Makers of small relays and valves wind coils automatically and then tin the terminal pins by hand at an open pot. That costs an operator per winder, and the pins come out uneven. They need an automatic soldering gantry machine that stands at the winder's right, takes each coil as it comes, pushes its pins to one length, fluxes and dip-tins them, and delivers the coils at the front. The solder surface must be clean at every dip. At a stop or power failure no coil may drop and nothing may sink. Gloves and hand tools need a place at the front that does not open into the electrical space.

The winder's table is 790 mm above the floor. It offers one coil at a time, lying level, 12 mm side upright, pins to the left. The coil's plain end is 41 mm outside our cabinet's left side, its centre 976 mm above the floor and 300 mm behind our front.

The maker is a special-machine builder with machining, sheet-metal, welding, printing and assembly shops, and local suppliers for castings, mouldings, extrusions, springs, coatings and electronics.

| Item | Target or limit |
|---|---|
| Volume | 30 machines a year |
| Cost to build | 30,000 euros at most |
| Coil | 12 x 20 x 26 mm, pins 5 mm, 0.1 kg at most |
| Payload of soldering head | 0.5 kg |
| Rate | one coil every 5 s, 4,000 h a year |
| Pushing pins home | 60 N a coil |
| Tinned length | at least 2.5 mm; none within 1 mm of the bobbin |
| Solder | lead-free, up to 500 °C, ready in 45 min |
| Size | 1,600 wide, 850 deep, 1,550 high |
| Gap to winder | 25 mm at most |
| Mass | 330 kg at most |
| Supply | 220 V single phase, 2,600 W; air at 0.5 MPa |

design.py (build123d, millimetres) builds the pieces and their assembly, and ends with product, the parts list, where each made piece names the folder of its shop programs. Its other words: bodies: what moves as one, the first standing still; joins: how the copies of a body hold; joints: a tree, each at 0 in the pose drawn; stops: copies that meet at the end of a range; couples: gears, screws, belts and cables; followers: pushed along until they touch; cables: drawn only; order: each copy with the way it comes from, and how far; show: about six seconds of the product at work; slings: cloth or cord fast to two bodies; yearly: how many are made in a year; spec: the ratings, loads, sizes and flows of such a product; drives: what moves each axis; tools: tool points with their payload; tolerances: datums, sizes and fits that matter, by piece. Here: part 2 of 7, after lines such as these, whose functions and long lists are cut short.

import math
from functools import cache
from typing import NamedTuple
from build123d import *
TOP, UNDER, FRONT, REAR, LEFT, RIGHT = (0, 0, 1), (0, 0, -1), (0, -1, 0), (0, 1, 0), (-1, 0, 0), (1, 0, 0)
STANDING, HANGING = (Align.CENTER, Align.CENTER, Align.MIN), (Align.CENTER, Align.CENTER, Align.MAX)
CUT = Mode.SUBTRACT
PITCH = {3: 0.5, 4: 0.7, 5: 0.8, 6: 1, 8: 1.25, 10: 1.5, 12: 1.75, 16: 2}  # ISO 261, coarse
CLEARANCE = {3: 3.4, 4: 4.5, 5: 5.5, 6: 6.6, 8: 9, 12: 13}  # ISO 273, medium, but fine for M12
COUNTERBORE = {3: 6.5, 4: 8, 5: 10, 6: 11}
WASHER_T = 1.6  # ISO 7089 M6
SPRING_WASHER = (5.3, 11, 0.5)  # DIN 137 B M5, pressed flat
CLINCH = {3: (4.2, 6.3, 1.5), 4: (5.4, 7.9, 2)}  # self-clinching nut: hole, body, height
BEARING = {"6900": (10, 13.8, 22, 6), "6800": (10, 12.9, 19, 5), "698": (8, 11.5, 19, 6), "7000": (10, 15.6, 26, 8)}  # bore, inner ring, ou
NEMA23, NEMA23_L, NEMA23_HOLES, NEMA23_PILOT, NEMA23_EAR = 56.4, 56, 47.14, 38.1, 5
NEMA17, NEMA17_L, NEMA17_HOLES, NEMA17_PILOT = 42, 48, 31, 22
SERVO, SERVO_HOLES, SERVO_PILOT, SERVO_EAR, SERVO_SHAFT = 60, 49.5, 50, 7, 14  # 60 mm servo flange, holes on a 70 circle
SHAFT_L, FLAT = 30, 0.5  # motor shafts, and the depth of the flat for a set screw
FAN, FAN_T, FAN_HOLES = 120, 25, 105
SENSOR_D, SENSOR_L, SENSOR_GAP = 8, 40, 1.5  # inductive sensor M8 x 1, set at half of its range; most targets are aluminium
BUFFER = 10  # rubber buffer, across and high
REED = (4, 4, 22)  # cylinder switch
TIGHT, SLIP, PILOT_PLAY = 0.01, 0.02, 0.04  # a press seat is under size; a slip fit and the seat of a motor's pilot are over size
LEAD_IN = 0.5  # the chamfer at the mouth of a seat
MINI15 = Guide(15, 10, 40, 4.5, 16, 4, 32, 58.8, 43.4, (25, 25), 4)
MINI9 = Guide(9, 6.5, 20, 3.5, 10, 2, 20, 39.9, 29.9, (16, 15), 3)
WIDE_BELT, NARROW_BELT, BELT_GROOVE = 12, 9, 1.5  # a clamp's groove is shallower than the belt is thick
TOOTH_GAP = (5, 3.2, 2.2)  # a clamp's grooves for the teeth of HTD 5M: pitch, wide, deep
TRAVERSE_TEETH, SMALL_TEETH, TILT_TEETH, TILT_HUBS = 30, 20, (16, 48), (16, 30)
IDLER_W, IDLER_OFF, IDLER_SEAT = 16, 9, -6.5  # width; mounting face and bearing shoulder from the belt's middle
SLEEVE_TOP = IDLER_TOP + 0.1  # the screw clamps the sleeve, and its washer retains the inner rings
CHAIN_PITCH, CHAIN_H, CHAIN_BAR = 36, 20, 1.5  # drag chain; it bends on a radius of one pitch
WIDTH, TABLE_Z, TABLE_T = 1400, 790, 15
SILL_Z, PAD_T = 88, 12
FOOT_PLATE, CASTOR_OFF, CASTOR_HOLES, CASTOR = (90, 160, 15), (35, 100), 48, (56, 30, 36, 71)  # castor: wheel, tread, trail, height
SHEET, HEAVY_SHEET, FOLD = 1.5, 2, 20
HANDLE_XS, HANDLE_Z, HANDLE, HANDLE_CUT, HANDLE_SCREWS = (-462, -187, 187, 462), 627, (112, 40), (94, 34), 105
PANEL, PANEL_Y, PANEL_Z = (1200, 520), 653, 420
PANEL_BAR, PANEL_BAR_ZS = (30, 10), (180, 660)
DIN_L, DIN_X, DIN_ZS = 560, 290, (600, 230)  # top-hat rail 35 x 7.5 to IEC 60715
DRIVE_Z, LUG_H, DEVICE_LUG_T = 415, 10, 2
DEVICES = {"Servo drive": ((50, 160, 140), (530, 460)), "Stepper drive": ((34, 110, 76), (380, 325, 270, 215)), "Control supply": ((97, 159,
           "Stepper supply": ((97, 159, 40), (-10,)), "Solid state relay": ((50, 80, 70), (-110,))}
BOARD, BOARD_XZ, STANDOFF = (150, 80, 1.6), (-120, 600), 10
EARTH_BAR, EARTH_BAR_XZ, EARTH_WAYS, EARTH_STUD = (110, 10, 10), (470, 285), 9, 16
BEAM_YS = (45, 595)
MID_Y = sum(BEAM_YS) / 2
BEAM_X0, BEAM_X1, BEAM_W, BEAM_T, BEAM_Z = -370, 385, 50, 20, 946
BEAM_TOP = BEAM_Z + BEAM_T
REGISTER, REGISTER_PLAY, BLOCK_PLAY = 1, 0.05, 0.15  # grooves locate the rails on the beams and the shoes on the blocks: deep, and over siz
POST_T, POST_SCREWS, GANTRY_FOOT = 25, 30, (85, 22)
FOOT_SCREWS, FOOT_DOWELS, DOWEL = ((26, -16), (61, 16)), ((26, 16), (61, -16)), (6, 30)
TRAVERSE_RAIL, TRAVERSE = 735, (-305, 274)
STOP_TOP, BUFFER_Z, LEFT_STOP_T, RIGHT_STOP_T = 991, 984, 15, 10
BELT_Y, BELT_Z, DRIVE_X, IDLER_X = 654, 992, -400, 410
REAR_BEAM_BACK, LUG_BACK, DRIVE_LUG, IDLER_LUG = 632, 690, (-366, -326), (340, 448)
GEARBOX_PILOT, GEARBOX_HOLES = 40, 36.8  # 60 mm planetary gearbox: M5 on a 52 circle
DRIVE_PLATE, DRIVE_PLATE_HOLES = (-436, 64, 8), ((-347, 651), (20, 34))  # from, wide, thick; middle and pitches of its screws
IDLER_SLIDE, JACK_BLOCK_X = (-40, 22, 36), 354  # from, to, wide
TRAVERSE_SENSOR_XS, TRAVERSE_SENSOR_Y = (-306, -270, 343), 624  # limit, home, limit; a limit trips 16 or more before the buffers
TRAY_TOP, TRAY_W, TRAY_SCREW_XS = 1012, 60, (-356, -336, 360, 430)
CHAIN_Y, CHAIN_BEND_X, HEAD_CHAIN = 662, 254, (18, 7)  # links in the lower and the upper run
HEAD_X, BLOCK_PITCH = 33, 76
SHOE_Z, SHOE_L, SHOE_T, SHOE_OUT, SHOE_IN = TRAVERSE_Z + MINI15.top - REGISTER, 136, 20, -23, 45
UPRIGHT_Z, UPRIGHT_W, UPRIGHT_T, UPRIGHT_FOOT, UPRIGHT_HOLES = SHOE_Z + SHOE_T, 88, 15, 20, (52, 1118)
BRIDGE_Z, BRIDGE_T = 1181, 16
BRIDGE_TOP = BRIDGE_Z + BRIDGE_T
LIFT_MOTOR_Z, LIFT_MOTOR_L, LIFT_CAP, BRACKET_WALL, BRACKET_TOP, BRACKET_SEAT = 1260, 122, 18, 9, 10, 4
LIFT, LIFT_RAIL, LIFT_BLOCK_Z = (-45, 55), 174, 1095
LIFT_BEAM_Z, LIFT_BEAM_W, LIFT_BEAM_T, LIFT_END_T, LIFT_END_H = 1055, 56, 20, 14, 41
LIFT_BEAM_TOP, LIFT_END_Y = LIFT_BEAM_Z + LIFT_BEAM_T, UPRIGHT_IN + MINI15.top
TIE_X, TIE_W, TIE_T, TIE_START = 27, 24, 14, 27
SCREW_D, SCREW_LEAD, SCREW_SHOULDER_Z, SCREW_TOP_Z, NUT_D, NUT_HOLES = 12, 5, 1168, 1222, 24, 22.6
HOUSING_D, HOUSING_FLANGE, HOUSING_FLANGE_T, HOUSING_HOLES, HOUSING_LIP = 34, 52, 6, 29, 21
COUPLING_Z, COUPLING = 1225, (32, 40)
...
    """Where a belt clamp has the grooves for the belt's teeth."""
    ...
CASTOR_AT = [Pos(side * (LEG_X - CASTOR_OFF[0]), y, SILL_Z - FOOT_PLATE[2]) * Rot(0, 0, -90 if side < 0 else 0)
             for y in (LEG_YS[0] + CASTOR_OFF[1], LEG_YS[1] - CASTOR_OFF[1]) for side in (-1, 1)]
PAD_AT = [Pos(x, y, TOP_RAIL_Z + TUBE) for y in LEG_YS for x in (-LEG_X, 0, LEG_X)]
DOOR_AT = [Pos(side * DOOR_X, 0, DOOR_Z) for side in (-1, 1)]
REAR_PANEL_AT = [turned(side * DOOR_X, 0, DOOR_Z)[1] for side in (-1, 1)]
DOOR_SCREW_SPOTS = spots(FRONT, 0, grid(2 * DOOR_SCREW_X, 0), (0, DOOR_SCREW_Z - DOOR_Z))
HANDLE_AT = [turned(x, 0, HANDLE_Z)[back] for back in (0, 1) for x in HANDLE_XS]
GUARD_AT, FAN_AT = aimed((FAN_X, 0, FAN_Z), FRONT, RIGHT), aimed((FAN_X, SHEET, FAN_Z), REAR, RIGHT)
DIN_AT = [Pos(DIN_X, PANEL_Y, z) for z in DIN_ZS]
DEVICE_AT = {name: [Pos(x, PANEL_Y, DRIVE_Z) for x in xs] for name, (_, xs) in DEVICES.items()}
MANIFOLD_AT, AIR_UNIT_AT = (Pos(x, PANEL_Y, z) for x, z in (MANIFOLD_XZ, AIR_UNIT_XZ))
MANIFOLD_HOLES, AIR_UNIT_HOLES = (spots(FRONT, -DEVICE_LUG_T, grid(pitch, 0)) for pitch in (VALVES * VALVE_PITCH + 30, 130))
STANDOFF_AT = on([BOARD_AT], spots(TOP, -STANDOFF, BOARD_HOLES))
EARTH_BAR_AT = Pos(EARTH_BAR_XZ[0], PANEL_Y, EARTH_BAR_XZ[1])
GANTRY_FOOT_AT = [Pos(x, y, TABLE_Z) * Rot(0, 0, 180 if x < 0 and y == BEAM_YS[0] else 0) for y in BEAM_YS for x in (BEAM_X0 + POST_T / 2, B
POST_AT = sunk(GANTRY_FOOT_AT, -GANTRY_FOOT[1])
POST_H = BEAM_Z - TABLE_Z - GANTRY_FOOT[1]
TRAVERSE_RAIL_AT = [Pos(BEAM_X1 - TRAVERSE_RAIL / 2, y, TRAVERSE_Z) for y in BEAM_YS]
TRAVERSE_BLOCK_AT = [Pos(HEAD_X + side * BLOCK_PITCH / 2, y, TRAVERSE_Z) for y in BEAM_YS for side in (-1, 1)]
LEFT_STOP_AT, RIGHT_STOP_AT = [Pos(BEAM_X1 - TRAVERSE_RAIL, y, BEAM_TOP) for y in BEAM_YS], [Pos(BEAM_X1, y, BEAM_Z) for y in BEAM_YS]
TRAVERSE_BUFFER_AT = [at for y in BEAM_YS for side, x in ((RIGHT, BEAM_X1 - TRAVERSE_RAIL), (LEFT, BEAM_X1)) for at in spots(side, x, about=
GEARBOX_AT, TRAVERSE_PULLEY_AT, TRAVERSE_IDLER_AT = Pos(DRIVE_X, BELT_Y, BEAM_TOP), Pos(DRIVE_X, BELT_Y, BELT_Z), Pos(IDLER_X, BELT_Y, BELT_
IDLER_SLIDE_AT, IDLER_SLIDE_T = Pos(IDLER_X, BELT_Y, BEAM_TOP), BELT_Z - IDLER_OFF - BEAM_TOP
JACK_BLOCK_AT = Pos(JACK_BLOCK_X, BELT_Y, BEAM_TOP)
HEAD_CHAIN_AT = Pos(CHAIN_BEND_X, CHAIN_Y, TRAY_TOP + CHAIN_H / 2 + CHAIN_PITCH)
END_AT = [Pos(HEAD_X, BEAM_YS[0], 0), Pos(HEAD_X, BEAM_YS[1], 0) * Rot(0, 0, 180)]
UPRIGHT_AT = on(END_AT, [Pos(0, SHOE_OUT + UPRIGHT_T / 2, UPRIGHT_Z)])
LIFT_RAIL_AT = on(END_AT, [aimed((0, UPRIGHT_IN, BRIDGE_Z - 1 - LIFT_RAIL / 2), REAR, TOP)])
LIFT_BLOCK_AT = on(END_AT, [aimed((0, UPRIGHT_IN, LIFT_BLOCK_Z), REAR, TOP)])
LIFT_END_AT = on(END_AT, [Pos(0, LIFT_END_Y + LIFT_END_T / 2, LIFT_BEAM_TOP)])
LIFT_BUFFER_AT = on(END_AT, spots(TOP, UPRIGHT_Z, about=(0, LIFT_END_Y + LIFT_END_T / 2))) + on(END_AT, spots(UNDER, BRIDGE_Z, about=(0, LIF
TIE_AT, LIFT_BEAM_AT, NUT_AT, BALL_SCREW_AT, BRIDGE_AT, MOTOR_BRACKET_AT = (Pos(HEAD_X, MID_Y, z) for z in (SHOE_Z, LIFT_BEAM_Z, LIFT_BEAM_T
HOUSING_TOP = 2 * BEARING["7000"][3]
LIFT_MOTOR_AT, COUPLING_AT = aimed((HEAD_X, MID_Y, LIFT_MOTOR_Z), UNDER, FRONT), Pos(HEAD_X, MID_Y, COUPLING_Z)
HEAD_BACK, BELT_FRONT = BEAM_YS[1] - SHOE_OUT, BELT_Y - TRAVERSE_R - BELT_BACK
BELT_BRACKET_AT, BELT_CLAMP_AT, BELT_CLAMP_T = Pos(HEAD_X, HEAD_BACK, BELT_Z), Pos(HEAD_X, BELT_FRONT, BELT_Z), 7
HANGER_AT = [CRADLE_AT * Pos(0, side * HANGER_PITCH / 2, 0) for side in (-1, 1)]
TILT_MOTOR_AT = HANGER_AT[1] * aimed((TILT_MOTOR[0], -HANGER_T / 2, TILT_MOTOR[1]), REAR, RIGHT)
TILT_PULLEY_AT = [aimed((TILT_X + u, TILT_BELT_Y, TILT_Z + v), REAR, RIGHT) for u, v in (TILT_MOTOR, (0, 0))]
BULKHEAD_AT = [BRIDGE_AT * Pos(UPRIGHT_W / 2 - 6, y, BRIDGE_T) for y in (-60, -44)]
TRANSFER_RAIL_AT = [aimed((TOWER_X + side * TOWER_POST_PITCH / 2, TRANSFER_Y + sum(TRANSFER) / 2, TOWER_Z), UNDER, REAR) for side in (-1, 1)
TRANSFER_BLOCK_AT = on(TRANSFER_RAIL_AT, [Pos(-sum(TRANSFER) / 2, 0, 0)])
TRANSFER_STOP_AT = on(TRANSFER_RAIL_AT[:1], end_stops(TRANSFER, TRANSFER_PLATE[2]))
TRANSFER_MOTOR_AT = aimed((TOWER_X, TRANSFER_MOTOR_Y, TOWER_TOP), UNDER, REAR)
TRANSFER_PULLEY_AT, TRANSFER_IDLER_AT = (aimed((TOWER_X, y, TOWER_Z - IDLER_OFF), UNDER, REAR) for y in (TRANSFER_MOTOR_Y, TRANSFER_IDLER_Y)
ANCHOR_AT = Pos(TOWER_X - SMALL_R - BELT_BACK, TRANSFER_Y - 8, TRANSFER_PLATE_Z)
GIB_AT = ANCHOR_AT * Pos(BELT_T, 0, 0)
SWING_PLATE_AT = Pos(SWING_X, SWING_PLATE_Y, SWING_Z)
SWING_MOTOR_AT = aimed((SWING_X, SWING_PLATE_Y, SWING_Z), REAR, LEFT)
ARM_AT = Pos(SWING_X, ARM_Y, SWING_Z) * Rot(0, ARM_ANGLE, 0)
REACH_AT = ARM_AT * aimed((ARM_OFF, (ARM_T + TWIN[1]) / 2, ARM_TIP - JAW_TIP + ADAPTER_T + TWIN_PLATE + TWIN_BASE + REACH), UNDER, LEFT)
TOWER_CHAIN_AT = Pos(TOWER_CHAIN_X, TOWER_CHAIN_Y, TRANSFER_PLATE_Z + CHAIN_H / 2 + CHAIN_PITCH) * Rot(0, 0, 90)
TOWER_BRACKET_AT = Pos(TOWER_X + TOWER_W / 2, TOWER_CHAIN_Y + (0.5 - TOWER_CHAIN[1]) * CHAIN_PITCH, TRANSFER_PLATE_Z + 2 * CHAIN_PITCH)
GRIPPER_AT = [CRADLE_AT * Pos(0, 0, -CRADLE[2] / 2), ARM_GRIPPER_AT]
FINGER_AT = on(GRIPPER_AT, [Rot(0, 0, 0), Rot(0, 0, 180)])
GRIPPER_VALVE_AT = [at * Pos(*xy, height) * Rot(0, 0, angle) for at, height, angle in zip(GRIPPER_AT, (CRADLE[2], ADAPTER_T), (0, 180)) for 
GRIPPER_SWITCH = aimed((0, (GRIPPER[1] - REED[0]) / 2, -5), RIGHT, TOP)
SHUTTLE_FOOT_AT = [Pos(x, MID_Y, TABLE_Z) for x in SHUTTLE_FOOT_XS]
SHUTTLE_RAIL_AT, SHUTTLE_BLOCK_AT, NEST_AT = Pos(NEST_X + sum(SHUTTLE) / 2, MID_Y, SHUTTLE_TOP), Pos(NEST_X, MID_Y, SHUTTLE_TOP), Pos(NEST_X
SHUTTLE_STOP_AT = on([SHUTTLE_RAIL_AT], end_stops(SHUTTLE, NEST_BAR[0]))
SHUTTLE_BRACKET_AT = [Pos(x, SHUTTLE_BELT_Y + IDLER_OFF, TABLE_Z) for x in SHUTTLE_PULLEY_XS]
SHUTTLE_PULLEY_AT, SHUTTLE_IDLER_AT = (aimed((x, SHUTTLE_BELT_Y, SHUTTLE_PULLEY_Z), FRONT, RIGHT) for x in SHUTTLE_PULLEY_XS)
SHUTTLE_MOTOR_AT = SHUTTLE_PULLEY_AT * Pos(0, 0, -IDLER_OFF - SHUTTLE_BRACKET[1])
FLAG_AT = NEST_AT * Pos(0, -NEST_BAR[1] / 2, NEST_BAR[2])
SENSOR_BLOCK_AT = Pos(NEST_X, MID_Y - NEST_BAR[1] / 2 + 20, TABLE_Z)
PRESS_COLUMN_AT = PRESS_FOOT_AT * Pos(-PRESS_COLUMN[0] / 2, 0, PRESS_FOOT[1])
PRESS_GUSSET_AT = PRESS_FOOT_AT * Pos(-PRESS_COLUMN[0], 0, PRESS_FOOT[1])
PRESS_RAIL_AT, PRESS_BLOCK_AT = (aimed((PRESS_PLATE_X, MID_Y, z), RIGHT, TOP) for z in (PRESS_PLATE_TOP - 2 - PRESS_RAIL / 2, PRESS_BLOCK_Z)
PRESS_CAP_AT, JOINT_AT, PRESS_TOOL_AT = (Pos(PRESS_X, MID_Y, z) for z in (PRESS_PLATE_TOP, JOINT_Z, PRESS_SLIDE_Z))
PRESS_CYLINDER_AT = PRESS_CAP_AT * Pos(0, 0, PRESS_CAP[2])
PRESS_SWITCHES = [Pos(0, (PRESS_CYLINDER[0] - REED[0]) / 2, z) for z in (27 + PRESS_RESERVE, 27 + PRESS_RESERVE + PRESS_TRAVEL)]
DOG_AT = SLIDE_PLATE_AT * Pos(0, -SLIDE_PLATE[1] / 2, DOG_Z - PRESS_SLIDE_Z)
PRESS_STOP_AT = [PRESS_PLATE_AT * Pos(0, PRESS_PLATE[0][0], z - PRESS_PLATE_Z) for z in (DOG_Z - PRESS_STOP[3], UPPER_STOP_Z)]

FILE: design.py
# Conveyor
CONVEYOR_AT = Pos(CONVEYOR_X, CONVEYOR_Y, CONVEYOR_Z)
CONVEYOR_SIDE_AT = [CONVEYOR_AT * Pos(side * (CONVEYOR_IN + CONVEYOR_SIDE[0]) / 2, 0, 0) for side in (-1, 1)]
CONVEYOR_FOOT_AT = [Pos(CONVEYOR_X - CONVEYOR_IN / 2 - CONVEYOR_SIDE[0], y, TABLE_Z) for y in CONVEYOR_LEG_YS]
CONVEYOR_LEG_AT = sunk(CONVEYOR_FOOT_AT, -CONVEYOR_FOOT[2])
DRUM_AT = [aimed((CONVEYOR_X, CONVEYOR_Y + side * DRUM_PITCH / 2, DRUM_Z), RIGHT, TOP) for side in (-1, 1)]
DRUM_BEARING_AT = on(DRUM_AT, [Pos(0, 0, CONVEYOR_IN / 2), Rot(180, 0, 0) * Pos(0, 0, CONVEYOR_IN / 2)])
WAVE_WASHER_AT = sunk(DRUM_BEARING_AT[1::2], -BEARING["6800"][3])
GEAR_MOTOR_AT = DRUM_AT[0] * Pos(0, 0, CONVEYOR_IN / 2 + CONVEYOR_SIDE[0]) * Rot(180, 0, 0)
BED_AT = Pos(CONVEYOR_X, CONVEYOR_Y, DRUM_Z + DRUM[0] / 2 - BED[1] / 2)
CROSS_BAR_AT = [CONVEYOR_AT * Pos(0, side * CROSS_BAR_PITCH / 2, CROSS_BAR[1] / 2) for side in (-1, 1)]
PARTS_TRAY_AT, REJECT_BIN_AT = Pos(*PARTS_TRAY_XY, TABLE_Z), Pos(*REJECT_BIN_XY, TABLE_Z)

# Flux station
FLUX_BASE_AT, DECK_AT = Pos(FLUX_X, FLUX_Y, TABLE_Z), Pos(FLUX_X, FLUX_Y, DECK_Z)
FLUX_BRACKET_AT = [FLUX_BASE_AT * Pos(0, side * (FLUX_BASE[1] - FLUX_BRACKET_T) / 2, FLUX_BASE[2]) for side in (-1, 1)]
TAB_AT = [Pos(x, FLUX_Y + side * FLUX_BASE[1] / 2, TAB_Z) * Rot(0, 0, 90 + side * 90) for side in (-1, 1) for x in TAB_XS] + [
    Pos(FLUX_X + FLUX_BRACKET[corner][0], FLUX_Y - (FLUX_BASE[1] - FLUX_BRACKET_T) / 2, TAB_Z) * Rot(0, 0, angle) for corner, angle in ((3, -90), (2, 90))]
FLUX_CYLINDER_AT = Pos(FLUX_CYLINDER_X, MID_Y, TABLE_Z + FLUX_BASE[2]) * Rot(0, 0, -90)
CUP_AT = Pos(CUP_X, MID_Y, TABLE_Z + FLUX_BASE[2] + TWIN_BASE + FLUX_STROKE + TWIN_PLATE)
PUMP_AT, FLUX_TANK_AT = Pos(*PUMP_XY, TABLE_Z + FLUX_BASE[2]), Pos(FLUX_TANK_X, FLUX_Y, DECK_Z + HEAVY_SHEET)
BARB_AT = [CUP_AT * aimed((x - CUP_X, y - MID_Y, 0), UNDER, RIGHT) for x, y in ((TILT_X, CUP_INLET_Y), (GUTTER_X, CUP_OUTLET_Y))]
PUMP_HOLES = spots(TOP, DEVICE_LUG_T, grid(0, 66))

# Solder pot and wiper
BARRIER_AT, POT_AT, HEATER_BLOCK_AT, CRUCIBLE_AT = (Pos(POT_X, POT_Y, z) for z in (TABLE_Z, POT_Z, HEATER_Z, CRUCIBLE_Z))
CRUCIBLE_SIDE_AT = [CRUCIBLE_AT * Pos(0, side * (CRUCIBLE_L + SHEET) / 2, 0) for side in (-1, 1)]
RIM_AT = [Pos(POT_X, POT_Y + side * (CRUCIBLE_L / 2 + SHEET + RIM[1] / 2), RIM_Z) for side in (-1, 1)]
BATH_PROBE_AT, RIM_EARTH_AT = (Pos(POT_X + side * RIM_STUDS[0] / 2, RIM_STUDS[1], RIM_Z + HEAVY_SHEET) for side in (-1, 1))
SPACER_AT = on([POT_AT], spots(TOP, HEAVY_SHEET, grid(0, POT_SCREWS)))
HEATER_AT = [HEATER_BLOCK_AT * aimed((side * HEATER_PITCH / 2, -HEATER[1] / 2, CRUCIBLE_Z - HEATER_Z - 0.05 - HEATER[0] / 2), REAR, RIGHT) for side in (-1, 1)]
THERMOCOUPLE_AT, BLOCK_EARTH_AT = (HEATER_BLOCK_AT * aimed((x, HEATER_BLOCK[1] / 2, z), REAR, RIGHT) for x, z in ((0, THERMOCOUPLE_Z - HEATER_Z), (12, 6)))
LEAD_WAYS = spots(REAR, POT_Y + POT[1] / 2, grid(HEATER_PITCH, 0) + [(0, 0)], (POT_X, LEAD_WAY_Z))
WIRING_BOX_AT = Pos(POT_X, POT_Y + POT[1] / 2, WIRING_BOX_Z)
POT_BRACKET_AT = [Pos(POT_BRACKET_X, POT_Y + side * (POT[1] / 2 + 0.5), TABLE_Z) * Rot(0, 0, 90 + side * 90) for side in (-1, 1)]
DROSS_BIN_AT = [Pos(x, POT_Y, TABLE_Z) for x in DROSS_BIN_XS]
BIN_HANDLE_AT = on(DROSS_BIN_AT, [Pos(0, -DROSS_BIN[1] / 2, BIN_HANDLE_Z - TABLE_Z)])
BIN_STOP_AT = DROSS_BIN_AT[0] * Pos(0, -(DROSS_BIN[1] + BIN_STOP[1]) / 2 - 1, 0)
WIPER_FOOT_AT = Pos(WIPER_STAND_X, MID_Y, TABLE_Z)
WIPER_STAND_AT, WIPER_PLATE_AT = WIPER_FOOT_AT * Pos(0, 0, WIPER_FOOT[2]), Pos(WIPER_STAND_X, MID_Y, WIPER_Z)
WIPER_RAIL_AT, WIPER_BLOCK_AT = Pos(WIPER_X + sum(WIPER) / 2, MID_Y, WIPER_TOP), Pos(WIPER_X, MID_Y, WIPER_TOP)
WIPER_SLIDE_AT = WIPER_BLOCK_AT * Pos(0, 0, MINI9.top)
HINGE_AT = aimed((WIPER_X, MID_Y, WIPER_ROD_Z), REAR, RIGHT)
BLADE_X = WIPER_X + WIPER_SLIDE[0] / 2 - WIPER_ROD[1] - BLADE_HOLDER[0]
WIPER_ROD_AT = [aimed((BLADE_X + BLADE_HOLDER[0], MID_Y + side * WIPER_ROD_PITCH / 2, WIPER_ROD_Z), RIGHT, TOP) for side in (-1, 1)]
BLADE_AT = Pos(BLADE_X, MID_Y, WIPER_ROD_Z)
WIPER_CYLINDER_AT, WIPER_BRACKET_AT = Pos(WIPER_CYLINDER_X, MID_Y, WIPER_CYLINDER_Z), Pos(WIPER_CYLINDER_X, MID_Y, WIPER_TOP)
WIPER_NUT_AT = aimed((WIPER_X + WIPER_SLIDE[0] / 2, MID_Y, WIPER_CYLINDER_Z), RIGHT, REAR)
WIPER_PORT_SPOTS = [aimed((x, -WIPER_CYLINDER[1] / 2, 0), FRONT, RIGHT) for x in WIPER_PORTS]
WIPER_SWITCHES = [aimed((x, (WIPER_CYLINDER[1] - REED[0]) / 2, 0), RIGHT, TOP) for x in (21, 12 + WIPER[1] - WIPER[0])]

# Operator box
BOX_AT, BOX_BASE_AT = Pos(BOX_X, BOX[1] / 2, BOX_TOP), Pos(BOX_X, BOX[1] / 2, TABLE_Z)
TOUCH_AT, STOP_AT, START_AT = Pos(*TOUCH_XY, BOX_TOP), Pos(*STOP_XY, BOX_TOP), [Pos(*xy, BOX_TOP) for xy in START_XYS]
TOUCH_HOLES = grid(TOUCH_CUT[0] + 13, TOUCH_CUT[1] + 13)

# Parts that several axes share
BLOCK_AT = TRAVERSE_BLOCK_AT + LIFT_BLOCK_AT + TRANSFER_BLOCK_AT + [SHUTTLE_BLOCK_AT, PRESS_BLOCK_AT]
END_STOP_AT = TRANSFER_STOP_AT + SHUTTLE_STOP_AT
END_BUFFER_SPOT = spots(RIGHT, 0, about=(0, END_BUFFER_Z))
BUFFER_AT = TRAVERSE_BUFFER_AT[:2] + LIFT_BUFFER_AT + on(END_STOP_AT, END_BUFFER_SPOT) + TRAVERSE_BUFFER_AT[2:]
IDLER_AT = [TRAVERSE_IDLER_AT, TRANSFER_IDLER_AT, SHUTTLE_IDLER_AT]
IDLER_BEARING_AT = on(IDLER_AT, [Pos(0, 0, IDLER_SEAT), Pos(0, 0, IDLER_SEAT + BEARING["6900"][3])])
IDLER_BACK_AT = [at * Pos(0, 0, -IDLER_OFF - t) * Rot(180, 0, 0) for at, t in zip(IDLER_AT[1:], (TOWER_T, SHUTTLE_BRACKET[1]))]
STEPPER_AT = [TRANSFER_MOTOR_AT, SHUTTLE_MOTOR_AT]
SMALL_VALVE_AT = GRIPPER_VALVE_AT + on([REACH_AT], twin_ports(REACH)) + on([FLUX_CYLINDER_AT], twin_ports(FLUX_STROKE)) + on([WIPER_CYLINDER_AT], WIPER_PORT_SPOTS) + BULKHEAD_AT
REED_AT = on([REACH_AT], twin_switches(REACH)) + on([FLUX_CYLINDER_AT], twin_switches(FLUX_STROKE)) + on([WIPER_CYLINDER_AT], WIPER_SWITCHES) + on([PRESS_CYLINDER_AT], PRESS_SWITCHES)
REED_AT += on(GRIPPER_AT, [GRIPPER_SWITCH])
SENSORS = {  # the face that the lock nut bears on, and how far beyond it the sensor's tip lies
    "traverse": (spots(UNDER, BEAM_Z, [(x, TRAVERSE_SENSOR_Y) for x in TRAVERSE_SENSOR_XS]), BELT_Z - 16 - SENSOR_GAP - BEAM_Z),
    "lift": (on(END_AT[1:], spots(TOP, BRIDGE_TOP, about=(11, LIFT_END_Y + LIFT_END_T / 2))), BRIDGE_T + BUFFER - SENSOR_GAP),
    "tilt": (on(HANGER_AT[:1], spots(FRONT, -HANGER_T / 2, about=(TILT_SENSOR_X, 0))), HANGER_T),
    "transfer": (spots(TOP, TOWER_TOP, about=(TOWER_X + 6, TRANSFER_Y - 44)), TOWER_TOP - TRANSFER_PLATE_Z - SENSOR_GAP),
    "swing": (on([SWING_PLATE_AT], spots(FRONT, 0, about=SWING_SENSOR)), ARM_Y - ARM_T / 2 - SWING_PLATE_Y - SENSOR_GAP),
    "shuttle": (on([SENSOR_BLOCK_AT], spots(REAR, SENSOR_BLOCK[1] / 2, about=(0, SHUTTLE_SENSOR_Z - TABLE_Z))), 20 + SENSOR_BLOCK[1] / 2 - SENSOR_GAP),
}
SENSOR_NUT_AT = [at for places, _ in SENSORS.values() for at in places]
SENSOR_AT = [at for places, reach in SENSORS.values() for at in sunk(places, reach)]


# ---------------------------------------------------------------- screw joints

class Screws(NamedTuple):
    """A set of equal screws. at: on the face that the driver sees; grip: from there to the thread; sink: depth of the head's seat."""
    head: str
    m: int
    length: int
    grip: float
    at: list
    sink: float = 0
    body: str = "frame"
    locked: bool = False

    @property
    def name(self):
        return f"{self.head} screw M{self.m}x{self.length}" + ", thread lock" * self.locked


def flush(m, length, grip, at, body="frame"):
    """Cap screws in counterbores."""
    return Screws("Cap", m, length, grip, at, m + 0.5, body)


def rail_screws(guide, length, places, body="frame"):
    return Screws("Cap", 3, 12 if guide is MINI15 else 10, guide.height, on(places, rail_holes(guide, length)), guide.sink, body)


def block_screws(guide, length, thickness, places, body):
    return Screws("Cap", 3, length, thickness, on(places, spots(TOP, guide.top + thickness, grid(*guide.holes))), thickness + guide.deep - 0.5 - length, body)


def stepper_screws(place, body="frame"):
    return Screws("Cap", 5, 12, NEMA23_EAR, on([place], spots(UNDER, -NEMA23_EAR, grid(NEMA23_HOLES, NEMA23_HOLES))), 0, body)


def set_screw(place, outside, shaft, body):
    """A set screw that bears on the flat of a shaft."""
    return Screws("Set", 4, 5, 0, [place], (outside - shaft) / 2 + FLAT - 5, body)


def lug_holes(size):
    return spots(FRONT, -DEVICE_LUG_T, grid(0, size[1] + LUG_H))


def end_stop_screws(places):
    height = END_STOP[1][1]
    return Screws("Cap", 4, 35, height, on(places, spots(TOP, height, grid(10, 0), ((END_STOP[3][0] + END_STOP[4][0]) / 2, 0))))


def jaw_screws(finger, body):
    return Screws("Countersunk", 3, 10, JAW_T, on([FINGER_AT[finger]], spots(RIGHT, FINGER_X + JAW_T, grid(16, 0), (0, FINGER_HOLE_Z))), 0, body)


def conveyor_screws(side):
    holes = grid(CROSS_BAR_PITCH, 0), grid(200, 0)
    heights = CROSS_BAR[1] / 2, BED_AT.position.Z - CONVEYOR_Z
    return flush(5, 20, CONVEYOR_SIDE[0], on([CONVEYOR_AT], *[spots((side, 0, 0), side * (CONVEYOR_IN / 2 + CONVEYOR_SIDE[0]), pattern, (0, z)) for pattern, z in zip(holes, heights)]))


SCREWS = {
    # cabinet
    "castors": Screws("Cap", 6, 12, 2, on(CASTOR_AT, spots(UNDER, -2, grid(CASTOR_HOLES, CASTOR_HOLES)))),
    "table": Screws("Countersunk", 8, 25, TABLE_T, sunk(PAD_AT, -PAD_T - TABLE_T)),
    "doors": Screws("Button", 5, 12, SHEET, on(DOOR_AT, DOOR_SCREW_SPOTS)),
    "rear panels": Screws("Button", 5, 12, SHEET, on(REAR_PANEL_AT, DOOR_SCREW_SPOTS)),
    "left handles": Screws("Button", 3, 6, SHEET, on(HANDLE_AT[:2], spots(REAR, SHEET, grid(HANDLE_SCREWS, 0)))),
    "right handles": Screws("Button", 3, 6, SHEET, on(HANDLE_AT[2:4], spots(REAR, SHEET, grid(HANDLE_SCREWS, 0)))),
    "rear handles": Screws("Button", 3, 6, SHEET, on(HANDLE_AT[4:], spots(REAR, SHEET, grid(HANDLE_SCREWS, 0)))),
    "fan": Screws("Cap", 4, 35, FAN_T + SHEET, on([FAN_AT], spots(TOP, FAN_T, grid(FAN_HOLES, FAN_HOLES)))),
    "panel": Screws("Button", 6, 12, HEAVY_SHEET, spots(FRONT, PANEL_Y, [(x, z) for x in (-580, 0, 580) for z in PANEL_BAR_ZS])),
    "top-hat rails": Screws("Button", 4, 6, 1, on(DIN_AT, spots(FRONT, -1, grid(DIN_L - 20, 0)))),
    "devices": Screws("Button", 4, 8, DEVICE_LUG_T, [at for name, (size, _) in DEVICES.items() for at in on(DEVICE_AT[name], lug_holes(size))]
                      + on([MANIFOLD_AT], MANIFOLD_HOLES) + on([AIR_UNIT_AT], AIR_UNIT_HOLES)),
    "earth bar": Screws("Cap", 4, 16, EARTH_BAR[1], on([EARTH_BAR_AT], spots(FRONT, -EARTH_BAR[1], grid(EARTH_BAR[0] - 10, 0)))),
    "board": Screws("Button", 3, 6, BOARD[2], sunk(STANDOFF_AT, -STANDOFF - BOARD[2])),
    # gantry
    "post feet": flush(6, 25, GANTRY_FOOT[1], on(GANTRY_FOOT_AT, spots(UNDER, 0, grid(0, POST_SCREWS)))),
    "gusset feet": flush(5, 25, GANTRY_FOOT[1], on(GANTRY_FOOT_AT, spots(UNDER, 0, about=(44, 0)))),
    "gusset posts": flush(5, 30, POST_T, on(POST_AT, spots(LEFT, -POST_T / 2, about=(0, 70)))),
    "gantry feet": flush(6, 25, GANTRY_FOOT[1], on(POST_AT, spots(TOP, 0, FOOT_SCREWS))),
    "beams": flush(6, 25, BEAM_T, on(POST_AT[1::2], spots(TOP, POST_H + BEAM_T, grid(0, POST_SCREWS)))),
    "traverse rails": rail_screws(MINI15, TRAVERSE_RAIL, TRAVERSE_RAIL_AT),
    "left stops": flush(6, 55, STOP_TOP - BEAM_Z, on(POST_AT[::2], spots(TOP, POST_H + STOP_TOP - BEAM_Z, grid(0, POST_SCREWS)))),
    "right stops": Screws("Cap", 5, 20, RIGHT_STOP_T, on(RIGHT_STOP_AT, spots(RIGHT, RIGHT_STOP_T, grid(12, 0), (0, 7)))),
    "drive plate": Screws("Cap", 5, 16, DRIVE_PLATE[2], spots(TOP, BEAM_TOP + DRIVE_PLATE[2], grid(*DRIVE_PLATE_HOLES[1]), DRIVE_PLATE_HOLES[0])),
    "gearbox": Screws("Cap", 5, 16, DRIVE_PLATE[2], on([GEARBOX_AT], spots(TOP, DRIVE_PLATE[2], grid(GEARBOX_HOLES, GEARBOX_HOLES)))),
    "traverse pulley": set_screw(hub_screw(TRAVERSE_PULLEY_AT, WIDE_BELT, 33), 33, SERVO_SHAFT, "traverse pulley"),
    "idler slide": Screws("Cap", 5, 30, IDLER_SLIDE_T, on([IDLER_SLIDE_AT], spots(TOP, IDLER_SLIDE_T, grid(0, 22), (-32, 0)))),
    "jack block": Screws("Cap", 4, 25, 15, on([JACK_BLOCK_AT], spots(TOP, 15, grid(0, 20)))),
    "jack": Screws("Set", 5, 25, 0, on([JACK_BLOCK_AT], spots(LEFT, -6, about=(0, 8))), IDLER_X + IDLER_SLIDE[0] - JACK_BLOCK_X + 6 - 25),
    "traverse idler": Screws("Cap", 6, 30, WASHER_T + SLEEVE_TOP + IDLER_OFF, idler_screw(TRAVERSE_IDLER_AT)),
    "chain tray": Screws("Button", 5, 12, HEAVY_SHEET, spots(REAR, LUG_BACK + HEAVY_SHEET, [(x, BEAM_Z + BEAM_T / 2) for x in TRAY_SCREW_XS])),
    "head chain, fixed end": Screws("Button", 4, 6, CHAIN_BAR, on([HEAD_CHAIN_AT], chain_holes(HEAD_CHAIN)[0])),
    # head
    "shoes": block_screws(MINI15, 16, SHOE_T - REGISTER, TRAVERSE_BLOCK_AT, "carriage"),

    "tie": flush(4, 25, SHOE_T, spots(TOP, UPRIGHT_Z, grid(12, BEAM_YS[1] - BEAM_YS[0] - 2 * TIE_START - 18), (HEAD_X + TIE_X, MID_Y)), "carriage"),
    "uprights": Screws("Cap", 6, 30, UPRIGHT_FOOT, on(UPRIGHT_AT, spots(TOP, UPRIGHT_FOOT, grid(120, 0))), 0, "carriage"),
    "lift rails": rail_screws(MINI15, LIFT_RAIL, LIFT_RAIL_AT, "carriage"),
    "bridge": flush(6, 20, BRIDGE_T, on(UPRIGHT_AT, spots(TOP, BRIDGE_TOP - UPRIGHT_Z, grid(56, 0))), "carriage"),
    "housing": Screws("Cap", 4, 12, BRIDGE_TOP - SCREW_SHOULDER_Z - HOUSING_TOP, spots(TOP, BRIDGE_TOP, grid(HOUSING_HOLES, HOUSING_HOLES), (HEAD_X, MID_Y)), 7, "carriage"),
    "motor bracket": flush(4, 20, BRIDGE_T, on([BRIDGE_AT], spots(UNDER, 0, grid(SERVO - BRACKET_WALL, 42))), "carriage"),
    "lift motor": Screws("Cap", 5, 16, SERVO_EAR, on([LIFT_MOTOR_AT], spots(UNDER, -SERVO_EAR, grid(SERVO_HOLES, SERVO_HOLES))), 0, "carriage"),
    "coupling, screw": set_screw(COUPLING_AT * aimed((0, -COUPLING[0] / 2, -13), FRONT, TOP), COUPLING[0], 8, "lift rotor"),
    "coupling, motor": set_screw(COUPLING_AT * aimed((0, -COUPLING[0] / 2, 13), FRONT, TOP), COUPLING[0], SERVO_SHAFT, "lift rotor"),
    "belt bracket": Screws("Cap", 3, 10, BELT_FRONT - HEAD_BACK, spots(REAR, BELT_FRONT, grid(64, 0) + grid(90, 0), (HEAD_X, BELT_Z)), 5, "carriage"),
    "belt clamp": Screws("Cap", 4, 16, BELT_CLAMP_T, on([BELT_CLAMP_AT], spots(REAR, BELT_CLAMP_T, grid(30, 21))), 0, "carriage"),
    "chain bracket": Screws("Button", 4, 12, HEAVY_SHEET, spots(REAR, HEAD_BACK + HEAVY_SHEET, grid(UPRIGHT_HOLES[0], 0), (HEAD_X, UPRIGHT_HOLES[1])), 0, "carriage"),
    "head chain, moving end": Screws("Button", 4, 6, CHAIN_BAR, on([HEAD_CHAIN_AT], chain_holes(HEAD_CHAIN)[1]), 0, "carriage"),
    "lift ends": block_screws(MINI15, 12, LIFT_END_T, LIFT_BLOCK_AT, "lift slide"),
    "lift beam": Screws("Cap", 5, 50, LIFT_END_H, on(LIFT_END_AT, spots(TOP, LIFT_END_H, grid(42, 0))), 0, "lift slide"),
    "ball nut": Screws("Cap", 4, 20, 10, on([NUT_AT], spots(TOP, 10, grid(NUT_HOLES, NUT_HOLES))), 0, "lift slide"),
    "hangers": flush(5, 25, LIFT_BEAM_T, spots(TOP, LIFT_BEAM_TOP, grid(20, HANGER_PITCH), (HEAD_X - 10, MID_Y)), "lift slide"),
    "tilt motor": Screws("Cap", 3, 16, HANGER_T, on([TILT_MOTOR_AT], spots(TOP, HANGER_T, grid(NEMA17_HOLES, NEMA17_HOLES))), 0, "lift slide"),
    "tilt pinion": set_screw(hub_screw(TILT_PULLEY_AT[0], NARROW_BELT, TILT_HUBS[0]), TILT_HUBS[0], 5, "tilt rotor"),
    "tilt pulley": set_screw(hub_screw(TILT_PULLEY_AT[1], NARROW_BELT, TILT_HUBS[1]), TILT_HUBS[1], 10, "cradle"),
    "head gripper": flush(4, 20, CRADLE[2], on(GRIPPER_AT[:1], spots(TOP, CRADLE[2], grid(0, GRIPPER_HOLES))), "cradle"),
    "head jaw": jaw_screws(0, "head jaw"),
    "head counter jaw": jaw_screws(1, "head counter jaw"),
    # tower
    "transfer rails": rail_screws(MINI15, TRANSFER_RAIL, TRANSFER_RAIL_AT),
    "transfer stops": end_stop_screws(TRANSFER_STOP_AT),
    "transfer motor": stepper_screws(TRANSFER_MOTOR_AT),
    "transfer pulley": set_screw(hub_screw(TRANSFER_PULLEY_AT, NARROW_BELT, 22), 22, 8, "transfer pulley"),
    "transfer idler": Screws("Cap", 6, 40, 0, idler_screw(TRANSFER_IDLER_AT)),
    "tower bracket": Screws("Button", 4, 12, HEAVY_SHEET, spots(RIGHT, TOWER_X + TOWER_W / 2 + HEAVY_SHEET, grid(24, 0), (TOWER_BRACKET_AT.position.Y, TOWER_Z + 11))),
    "tower chain, fixed end": Screws("Button", 4, 6, CHAIN_BAR, on([TOWER_CHAIN_AT], chain_holes(TOWER_CHAIN)[1])),
    "tower chain, moving end": Screws("Button", 4, 6, CHAIN_BAR, on([TOWER_CHAIN_AT], chain_holes(TOWER_CHAIN)[0]), 0, "transfer carriage"),
    "transfer plate": block_screws(MINI15, 10, TRANSFER_PLATE[3], TRANSFER_BLOCK_AT, "transfer carriage"),
    "anchor": flush(4, 12, TRANSFER_PLATE[3], on([ANCHOR_AT], spots(UNDER, -TRANSFER_PLATE[3], grid(0, 24), (-ANCHOR[0] / 2, 0))), "transfer carriage"),
    "gib": flush(4, 12, TRANSFER_PLATE[3], on([GIB_AT], spots(UNDER, -TRANSFER_PLATE[3], grid(0, 20), (7, 0))), "transfer carriage"),
    "swing plate": flush(5, 16, TRANSFER_PLATE[3], spots(TOP, TRANSFER_PLATE_Z, grid(44, 0), (SWING_X, SWING_PLATE_Y + SWING_PLATE[1] / 2)), "transfer carriage"),
    "swing motor": flush(5, 16, SWING_PLATE[1], on([SWING_MOTOR_AT], spots(TOP, SWING_PLATE[1], grid(GEARBOX_HOLES, GEARBOX_HOLES))), "transfer carriage"),
    "arm": set_screw(ARM_AT * aimed((ARM[0][0], 0, 0), LEFT, TOP), -2 * ARM[0][0], SERVO_SHAFT, "arm"),
    "reach cylinder": Screws("Cap", 4, 25, TWIN[1], on([REACH_AT], spots(REAR, TWIN[1] / 2, grid(TWIN_HOLES, 0), (0, TWIN_BASE + REACH - 10))), 0, "arm"),
    "adapter": Screws("Cap", 4, 12, ADAPTER_T, on([REACH_AT], spots(TOP, TWIN_BASE + REACH + TWIN_PLATE + ADAPTER_T, grid(TWIN_HOLES, 0))), 0, "reach slide"),
    "arm gripper": Screws("Cap", 4, 16, ADAPTER_T, on(GRIPPER_AT[1:], spots(TOP, ADAPTER_T, grid(0, GRIPPER_HOLES))), 0, "reach slide"),
    "arm jaw": jaw_screws(2, "arm jaw"),
    "arm counter jaw": jaw_screws(3, "arm counter jaw"),
    # shuttle
    "shuttle base": flush(5, 45, SHUTTLE_TOP - TABLE_Z, on(SHUTTLE_FOOT_AT, spots(TOP, SHUTTLE_TOP - TABLE_Z, grid(0, 28)))),
    "shuttle rail": rail_screws(MINI15, SHUTTLE_RAIL, [SHUTTLE_RAIL_AT]),
    "shuttle stops": end_stop_screws(SHUTTLE_STOP_AT),
    "shuttle brackets": flush(5, 16, SHUTTLE_BRACKET[1], on(SHUTTLE_BRACKET_AT, spots(TOP, SHUTTLE_BRACKET[1], grid(46, 0), (0, -12)))),
    "shuttle motor": stepper_screws(SHUTTLE_MOTOR_AT),
    "shuttle pulley": set_screw(hub_screw(SHUTTLE_PULLEY_AT, NARROW_BELT, 22), 22, 8, "shuttle pulley"),
    "shuttle idler": Screws("Cap", 6, 40, 0, idler_screw(SHUTTLE_IDLER_AT)),
    "sensor block": Screws("Cap", 5, 50, SENSOR_BLOCK[2], on([SENSOR_BLOCK_AT], spots(TOP, SENSOR_BLOCK[2], grid(21, 0)))),
    "nest bar": block_screws(MINI15, 16, NEST_BAR[2], [SHUTTLE_BLOCK_AT], "shuttle"),
    "shuttle clamp": Screws("Cap", 3, 20, NEST_BAR[2], spots(TOP, NEST_Z + NEST_BAR[2], grid(25, 17), (NEST_X, SHUTTLE_BELT_Y)), 7.5, "shuttle"),
    "flag": Screws("Button", 3, 6, SHEET, on([FLAG_AT], spots(FRONT, -SHEET, grid(20, 0), (0, -NEST_BAR[2] / 2))), 0, "shuttle"),
    # press
    "press column": flush(6, 20, PRESS_FOOT[1], on([PRESS_COLUMN_AT], spots(UNDER, -PRESS_FOOT[1], grid(0, 56)))),
    "press gusset foot": flush(5, 20, PRESS_FOOT[1], on([PRESS_GUSSET_AT], spots(UNDER, -PRESS_FOOT[1], about=(-42, 0)))),
    "press gusset": flush(5, 25, PRESS_COLUMN[0], on([PRESS_COLUMN_AT], spots(RIGHT, PRESS_COLUMN[0] / 2, grid(0, 70), (0, 80)))),
    "press foot": flush(6, 20, PRESS_FOOT[1], on([PRESS_GUSSET_AT], spots(TOP, 0, grid(36, 56), (-34, 0)))),
    "press plate": flush(6, 20, PRESS_PLATE_T, spots(RIGHT, PRESS_PLATE_X, grid(56, 56), (PRESS_COLUMN_Y, PRESS_PLATE_Z + 42))),
    "press rail": rail_screws(MINI15, PRESS_RAIL, [PRESS_RAIL_AT]),
    "press cap": flush(6, 20, PRESS_CAP[2], spots(TOP, PRESS_PLATE_TOP + PRESS_CAP[2], grid(0, 40), (PRESS_PLATE_X - PRESS_PLATE_T / 2, MID_Y))),
    "press cylinder": flush(6, 16, PRESS_CAP[2], on([PRESS_CAP_AT], spots(UNDER, 0, grid(PRESS_HOLES, PRESS_HOLES)))),
    "press stops": Screws("Cap", 4, 20, PRESS_STOP[2], on(PRESS_STOP_AT, spots(FRONT, -PRESS_STOP[2], grid(0, STOP_SCREWS), (0, PRESS_STOP[3] / 2)))),
    "slide plate": block_screws(MINI15, 8, SLIDE_PLATE[0], [PRESS_BLOCK_AT], "press slide"),
    "press slide": Screws("Cap", 5, 20, PRESS_SLIDE[0], on([PRESS_TOOL_AT], spots(RIGHT, PRESS_SLIDE[0] / 2, grid(42, 36), (0, PRESS_SLIDE[2] / 2))), 7.5, "press slide"),
    "dog": Screws("Cap", 4, 25, DOG[2], on([DOG_AT], spots(FRONT, -DOG[2], grid(0, STOP_SCREWS), (0, DOG[3] / 2))), 0, "press slide"),
    "press tool": flush(5, 25, PRESS_TOOL[2], on([PRESS_TOOL_AT], spots(UNDER, -PRESS_TOOL[2], grid(0, 20))), "press slide"),
    # conveyor
    "conveyor legs": flush(5, 25, CONVEYOR_FOOT[2], on(CONVEYOR_FOOT_AT, spots(UNDER, 0, grid(24, 0), (-22, 0)))),
    "conveyor feet": flush(6, 20, CONVEYOR_FOOT[2], on(CONVEYOR_LEG_AT, spots(TOP, 0, grid(0, 39), (-CONVEYOR_FOOT[0] / 2, 0)))),
    "conveyor mount": flush(5, 20, CONVEYOR_SIDE[0], on(CONVEYOR_LEG_AT, spots(RIGHT, CONVEYOR_SIDE[0], grid(0, 14), (0, 67)))),
    "conveyor left": conveyor_screws(-1),
    "conveyor right": conveyor_screws(1),
    "gear motor": flush(3, 16, CONVEYOR_SIDE[0], on([GEAR_MOTOR_AT], spots(TOP, CONVEYOR_SIDE[0], grid(0, GEAR_MOTOR_HOLES)))),
    "drum": set_screw(DRUM_AT[0] * aimed((8, 0, CONVEYOR_IN / 2 - 4), RIGHT, TOP), 16, 6, "drive drum"),
    # flux station
    "flux brackets": flush(5, 16, FLUX_BASE[2], on(FLUX_BRACKET_AT, spots(UNDER, -FLUX_BASE[2], grid(26, 0), (13.5, 0)))),
    "flux base": flush(6, 16, FLUX_BASE[2], on([FLUX_BASE_AT], spots(TOP, FLUX_BASE[2], grid(0, 240), (12, 0)))),
    "flux cylinder": flush(4, 12, FLUX_BASE[2], on([FLUX_CYLINDER_AT], spots(UNDER, -FLUX_BASE[2], grid(TWIN_HOLES, 0)))),
    "pump": Screws("Button", 4, 12, DEVICE_LUG_T, on([PUMP_AT], PUMP_HOLES)),
    "tabs": Screws("Button", 3, 8, TAB[1], on(TAB_AT, spots(FRONT, -TAB[1], grid(0, 10), (0, 11)))),
    "cup": flush(4, 20, CUP[2], spots(TOP, CUP_AT.position.Z + CUP[2], grid(0, TWIN_HOLES), (FLUX_CYLINDER_X, MID_Y)), "flux cup"),
    # solder pot and wiper
    "pot": Screws("Cap", 5, 70, HEATER_Z - TABLE_Z + TABLE_T + SPRING_WASHER[2], spots(UNDER, TABLE_Z - TABLE_T - SPRING_WASHER[2], grid(0, POT_SCREWS), (POT_X, POT_Y))),
    "heaters": Screws("Set", 4, 8, 0, [at * spot for at, side in zip(HEATER_AT, (-1, 1)) for spot in spots((side, 0, 0), side * (HEATER_BLOCK[0] - HEATER_PITCH) / 2, about=(0, HEATER[1] / 2))],
                      (HEATER_BLOCK[0] - HEATER_PITCH - HEATER[0]) / 2 - 8),
    "wiring box": Screws("Button", 4, 8, DEVICE_LUG_T, on([WIRING_BOX_AT], spots(REAR, DEVICE_LUG_T, grid(WIRING_BOX_HOLES, 0)))),
    "pot brackets": Screws("Button", 5, 25, POT_BRACKET[4], on(POT_BRACKET_AT, spots(TOP, POT_BRACKET[4], grid(42, 0), (0, -21)))),
    "bin stop": flush(5, 16, BIN_STOP[2], on([BIN_STOP_AT], spots(TOP, BIN_STOP[2], grid(26, 0)))),
    "wiper stand": flush(5, 16, WIPER_FOOT[2], on([WIPER_FOOT_AT], spots(UNDER, 0, grid(40, 0), (-32, 0)))),
    "wiper foot": flush(6, 16, WIPER_FOOT[2], on([WIPER_STAND_AT], spots(TOP, 0, grid(0, 42), (-50, 0)))),
    "wiper plate": flush(5, 16, WIPER_PLATE[3], on([WIPER_PLATE_AT], spots(TOP, WIPER_PLATE[3], grid(60, 0), (WIPER_RAIL_AT.position.X - WIPER_STAND_X, 0)))),
    "wiper rail": rail_screws(MINI9, WIPER_RAIL, [WIPER_RAIL_AT]),
    "wiper bracket": flush(5, 16, WIPER_PLATE[3], on([WIPER_BRACKET_AT], spots(UNDER, -WIPER_PLATE[3], grid(0, 34), (-WIPER_BRACKET[0] / 2, 0)))),
    "wiper cylinder": flush(4, 20, WIPER_BRACKET[0], on([WIPER_CYLINDER_AT], spots(LEFT, -WIPER_BRACKET[0], grid(21, 0)))),
    "wiper slide": block_screws(MINI9, 20, WIPER_SLIDE[2], [WIPER_BLOCK_AT], "wiper"),
    "blade depth": Screws("Set", 4, 8, 0, on([WIPER_SLIDE_AT], spots(TOP, WIPER_SLIDE[2], grid(0, WIPER_ROD_PITCH), (ROD_STOP_X, 0))),
                          WIPER_SLIDE_AT.position.Z + WIPER_SLIDE[2] - WIPER_ROD_Z - WIPER_ROD[0] / 2 - 8, "wiper"),
    "blade holder": Screws("Cap", 4, 20, BLADE_HOLDER[0] + SHEET, on([BLADE_AT], spots(LEFT, -SHEET, grid(WIPER_ROD_PITCH, 0))), 0, "blade"),
    "blade": Screws("Button", 4, 8, SHEET, on([BLADE_AT], spots(LEFT, -SHEET, grid(190, 0))), 0, "blade"),
    # operator box
    "box base": Screws("Button", 5, 12, HEAVY_SHEET, on([BOX_BASE_AT], spots(TOP, HEAVY_SHEET, grid(170, 150), (-20, -10)))),
    "box cover": Screws("Button", 4, 6, SHEET, on([BOX_BASE_AT], *[spots((side, 0, 0), side * BOX[0] / 2, grid(130, 0), (35, 16)) for side in (-1, 1)])),
    "touch panel": Screws("Button", 3, 6, SHEET, on([TOUCH_AT], spots(UNDER, -SHEET, TOUCH_HOLES))),
}
# Every screw that moves or turns is locked, and so are these, which a motor, belt, chain or stop shakes
SHAKEN = ("left stops", "right stops", "transfer stops", "shuttle stops", "drive plate", "gearbox", "idler slide", "traverse idler", "head chain, fixed end", "transfer motor", "transfer idler", "tower chain, fixed end",
          "shuttle motor", "shuttle idler", "press cap", "press cylinder", "press stops", "gear motor", "pump", "wiper cylinder")
SCREWS = {name: joint._replace(locked=joint.body != "frame" or name in SHAKEN) for name, joint in SCREWS.items()}
CLINCHED = ("top-hat rails", "devices", "earth bar", "head chain, fixed end", "head chain, moving end", "tower chain, fixed end", "wiring box", "box cover")  # these go into sheet
CLINCH_AT = [at * Rot(180, 0, 0) for name in CLINCHED for at in sunk(SCREWS[name].at, SCREWS[name].grip + HEAVY_SHEET)]
SMALL_CLINCH_AT = [at * Rot(180, 0, 0) for at in sunk(STANDOFF_AT, HEAVY_SHEET)]
SCREW_PLACES = {name: [at for joint in SCREWS.values() if joint.name == name for at in sunk(joint.at, joint.sink)] for name in {joint.name for joint in SCREWS.values()}}
IN_TABLE = ("gantry feet", "shuttle base", "shuttle brackets", "sensor block", "press foot", "conveyor feet", "flux base", "pot brackets", "bin stop", "wiper foot", "box base")


# ---------------------------------------------------------------- features

def block(x0, x1, y0, y1, z0, z1, mode=Mode.ADD):
    with Locations(((x0 + x1) / 2, (y0 + y1) / 2, (z0 + z1) / 2)):
        Box(abs(x1 - x0), abs(y1 - y0), abs(z1 - z0), mode=mode)


def disc(d, z0, z1, mode=Mode.ADD):
    with Locations((0, 0, (z0 + z1) / 2)):
        Cylinder(d / 2, abs(z1 - z0), mode=mode)


def bore(places, d, depth):
    with Locations(*places):
        Cylinder(d / 2, depth, align=HANGING, mode=CUT)


def boss(places, d, height):
    with Locations(*places):
        Cylinder(d / 2, height, align=STANDING)


def seat(places, d, depth):
    """A bore that fits something, with its lead-in."""
    bore(places, d, depth)
    with Locations(*places):
        Cone(d / 2, d / 2 + LEAD_IN, LEAD_IN, align=HANGING, mode=CUT)


def bearing_seat(places, name, through, way=None):
    """A press seat whose shoulder stops the outer ring."""
    seat(places, BEARING[name][2] - TIGHT, BEARING[name][3])
    bore(places, way or BEARING[name][2] - 3, through)


def dowel_seat(places, d, depth):
    """A blind press seat, and the run-out of its reamer."""
    seat(places, d - TIGHT, depth)
    bore(places, d - 0.2, depth + 1)


def register(length, width, z0, z1):
    """A groove along x that locates a rail or a block."""
    block(-length, length, -width / 2, width / 2, z0, z1, CUT)


def mirrored(half):
    """A symmetric row of corners, from its right half."""
    return [(-x, y) for x, y in half[::-1]] + list(half)


def tapped(places, m, depth, pitches=PITCH):
    """A blind thread, and the tap drill's two pitches beyond it."""
    bore(places, m, depth)
    bore(places, round(m - pitches[m], 1), depth + 2 * pitches[m])


def passes(place, *joints):
    """Clearance holes and head seats for the screws of these joints, in the piece at that place."""
    for joint in (SCREWS[name] for name in joints):
        places = seen(place, joint.at)
        bore(places, CLEARANCE[joint.m], joint.grip)
        if joint.head == "Countersunk":
            with Locations(*places):
                Cone(joint.m / 2, 1.15 * joint.m, 0.65 * joint.m, align=HANGING, mode=CUT)
        elif joint.sink:
            bore(places, COUNTERBORE[joint.m], joint.sink)


def takes(place, *joints, through=None):
    """Tapped holes for the screws of these joints: through so much metal, or blind and 1.5 pitches past the tip."""
    for joint in (SCREWS[name] for name in joints):
        places = seen(place, sunk(joint.at, joint.grip))
        if through:
            bore(places, joint.m, through)
        else:
            tapped(places, joint.m, math.ceil(joint.length + joint.sink - joint.grip + 1.5 * PITCH[joint.m]))


def clinches(place, *joints):
    """Holes in a sheet for the self-clinching nuts of these joints."""
    for joint in (SCREWS[name] for name in joints):
        bore(seen(place, sunk(joint.at, joint.grip)), CLINCH[joint.m][0], HEAVY_SHEET)


def belt_teeth(plane, name, sink):
    """Grooves right across a clamp, for the teeth of a belt that lies so far under the plane."""
    with Locations(*[plane.location * Pos(x, 0, 0) for x in tooth_gaps(name)]):
        Box(TOOTH_GAP[1], 40, sink + TOOTH_GAP[2], align=HANGING, mode=CUT)


def slots(places, length, width, depth, angle=0):
    with BuildSketch(*[Plane(place) for place in places]) as sketch:
        SlotOverall(length, width, rotation=angle)
    extrude(sketch.sketch, -depth, mode=CUT)


def window(plane, centres, length, width, radius, depth):
    """Rectangles with round corners, cut from the plane inward."""
    with BuildSketch(plane) as sketch:
        with Locations(*centres):
            RectangleRounded(length, width, radius)
    extrude(sketch.sketch, depth, dir=-plane.z_dir, mode=CUT)


def outline(plane, corners, radius=0):
    """A polygon, its inside corners rounded for the cutter."""
    points = [Vector(*corner) for corner in corners]
    turns = [(b - a).cross(c - b).Z for a, b, c in zip(points[-1:] + points, points, points[1:] + points[:1])]
    way = sum(a.cross(b).Z for a, b in zip(points, points[1:] + points[:1]))
    inside = [point for point, turn in zip(points, turns) if turn * way < 0]
    with BuildSketch(plane) as sketch:
        Polygon(*(corners if way > 0 else corners[::-1]), align=None)
        if radius and inside:
            fillet([v for v in sketch.vertices() if any((Vector(v) - point).length < 0.01 for point in inside)], radius)
    return sketch.sketch


def plate(plane, corners, thickness, radius=0):
    extrude(outline(plane, corners, radius), thickness / 2, both=True)


def spin(*profile):
    """A turned shape about z, from its points (diameter, z)."""
    revolve(outline(Plane.XZ, [(d / 2, z) for d, z in profile]), Axis.Z)


def hexagon(across, z0, z1, mode=Mode.ADD):
    with BuildSketch(Plane.XY.offset(z0)) as sketch:
        RegularPolygon(across / 2, 6, major_radius=False)
    extrude(sketch.sketch, z1 - z0, mode=mode)


def rounded(length, width, radius, z0, z1):
    with BuildSketch(Plane.XY.offset(z0)) as sketch:
        RectangleRounded(length, width, radius)
    extrude(sketch.sketch, z1 - z0)


def shaft(d, z0, z1, flat_from):
    """A round shaft with a flat toward +x at its upper end."""
    disc(d, z0, z1)
    block(d / 2 - FLAT, d, -d, d, flat_from, z1, CUT)


def folded(plane, length, width, t, flanges):
    """A sheet on the plane with flanges of these outside heights at -x, +x, -y and +y; inner radius t."""
    left, right, near, far = flanges
    boxed = all(flanges)
    with BuildPart() as sheet:
        block(2 * t * bool(left) - length / 2, length / 2 - 2 * t * bool(right), 2 * t * bool(near) - width / 2, width / 2 - 2 * t * bool(far), 0, t)
        for height, angle, half, span, gap in zip(flanges, (180, 0, -90, 90), (length / 2,) * 2 + (width / 2,) * 2, (width,) * 2 + (length,) * 2, (t + 0.2,) * 2 + (0,) * 2):
            if height:
                with BuildPart(mode=Mode.PRIVATE) as flange:
                    with Locations(Pos(half - 2 * t, 0, 2 * t) * Rot(90, 0, -90)):
                        Cylinder(2 * t, span - 4 * t * boxed, 90, align=(Align.MIN, Align.MIN, Align.CENTER))
                        Cylinder(t, span, mode=CUT)
                    block(half - t, half, gap * boxed - span / 2, span / 2 - gap * boxed, 2 * t, height)
                add(flange.part.rotate(Axis.Z, angle))
    add(sheet.part.moved(plane.location))


def hull(size, t):
    """The floor and ends of a welded box."""
    folded(Plane.XY, size[0] - 2 * t, size[1], t, (0, 0, size[2], size[2]))


def box_side(size, t):
    """One of the two flat sides of a welded box."""
    with BuildPart() as side:
        Box(t, size[1], size[2], align=STANDING)
        fillet(side.edges().filter_by(Axis.X).group_by(Axis.Z)[0], 2 * t)
    return side.part
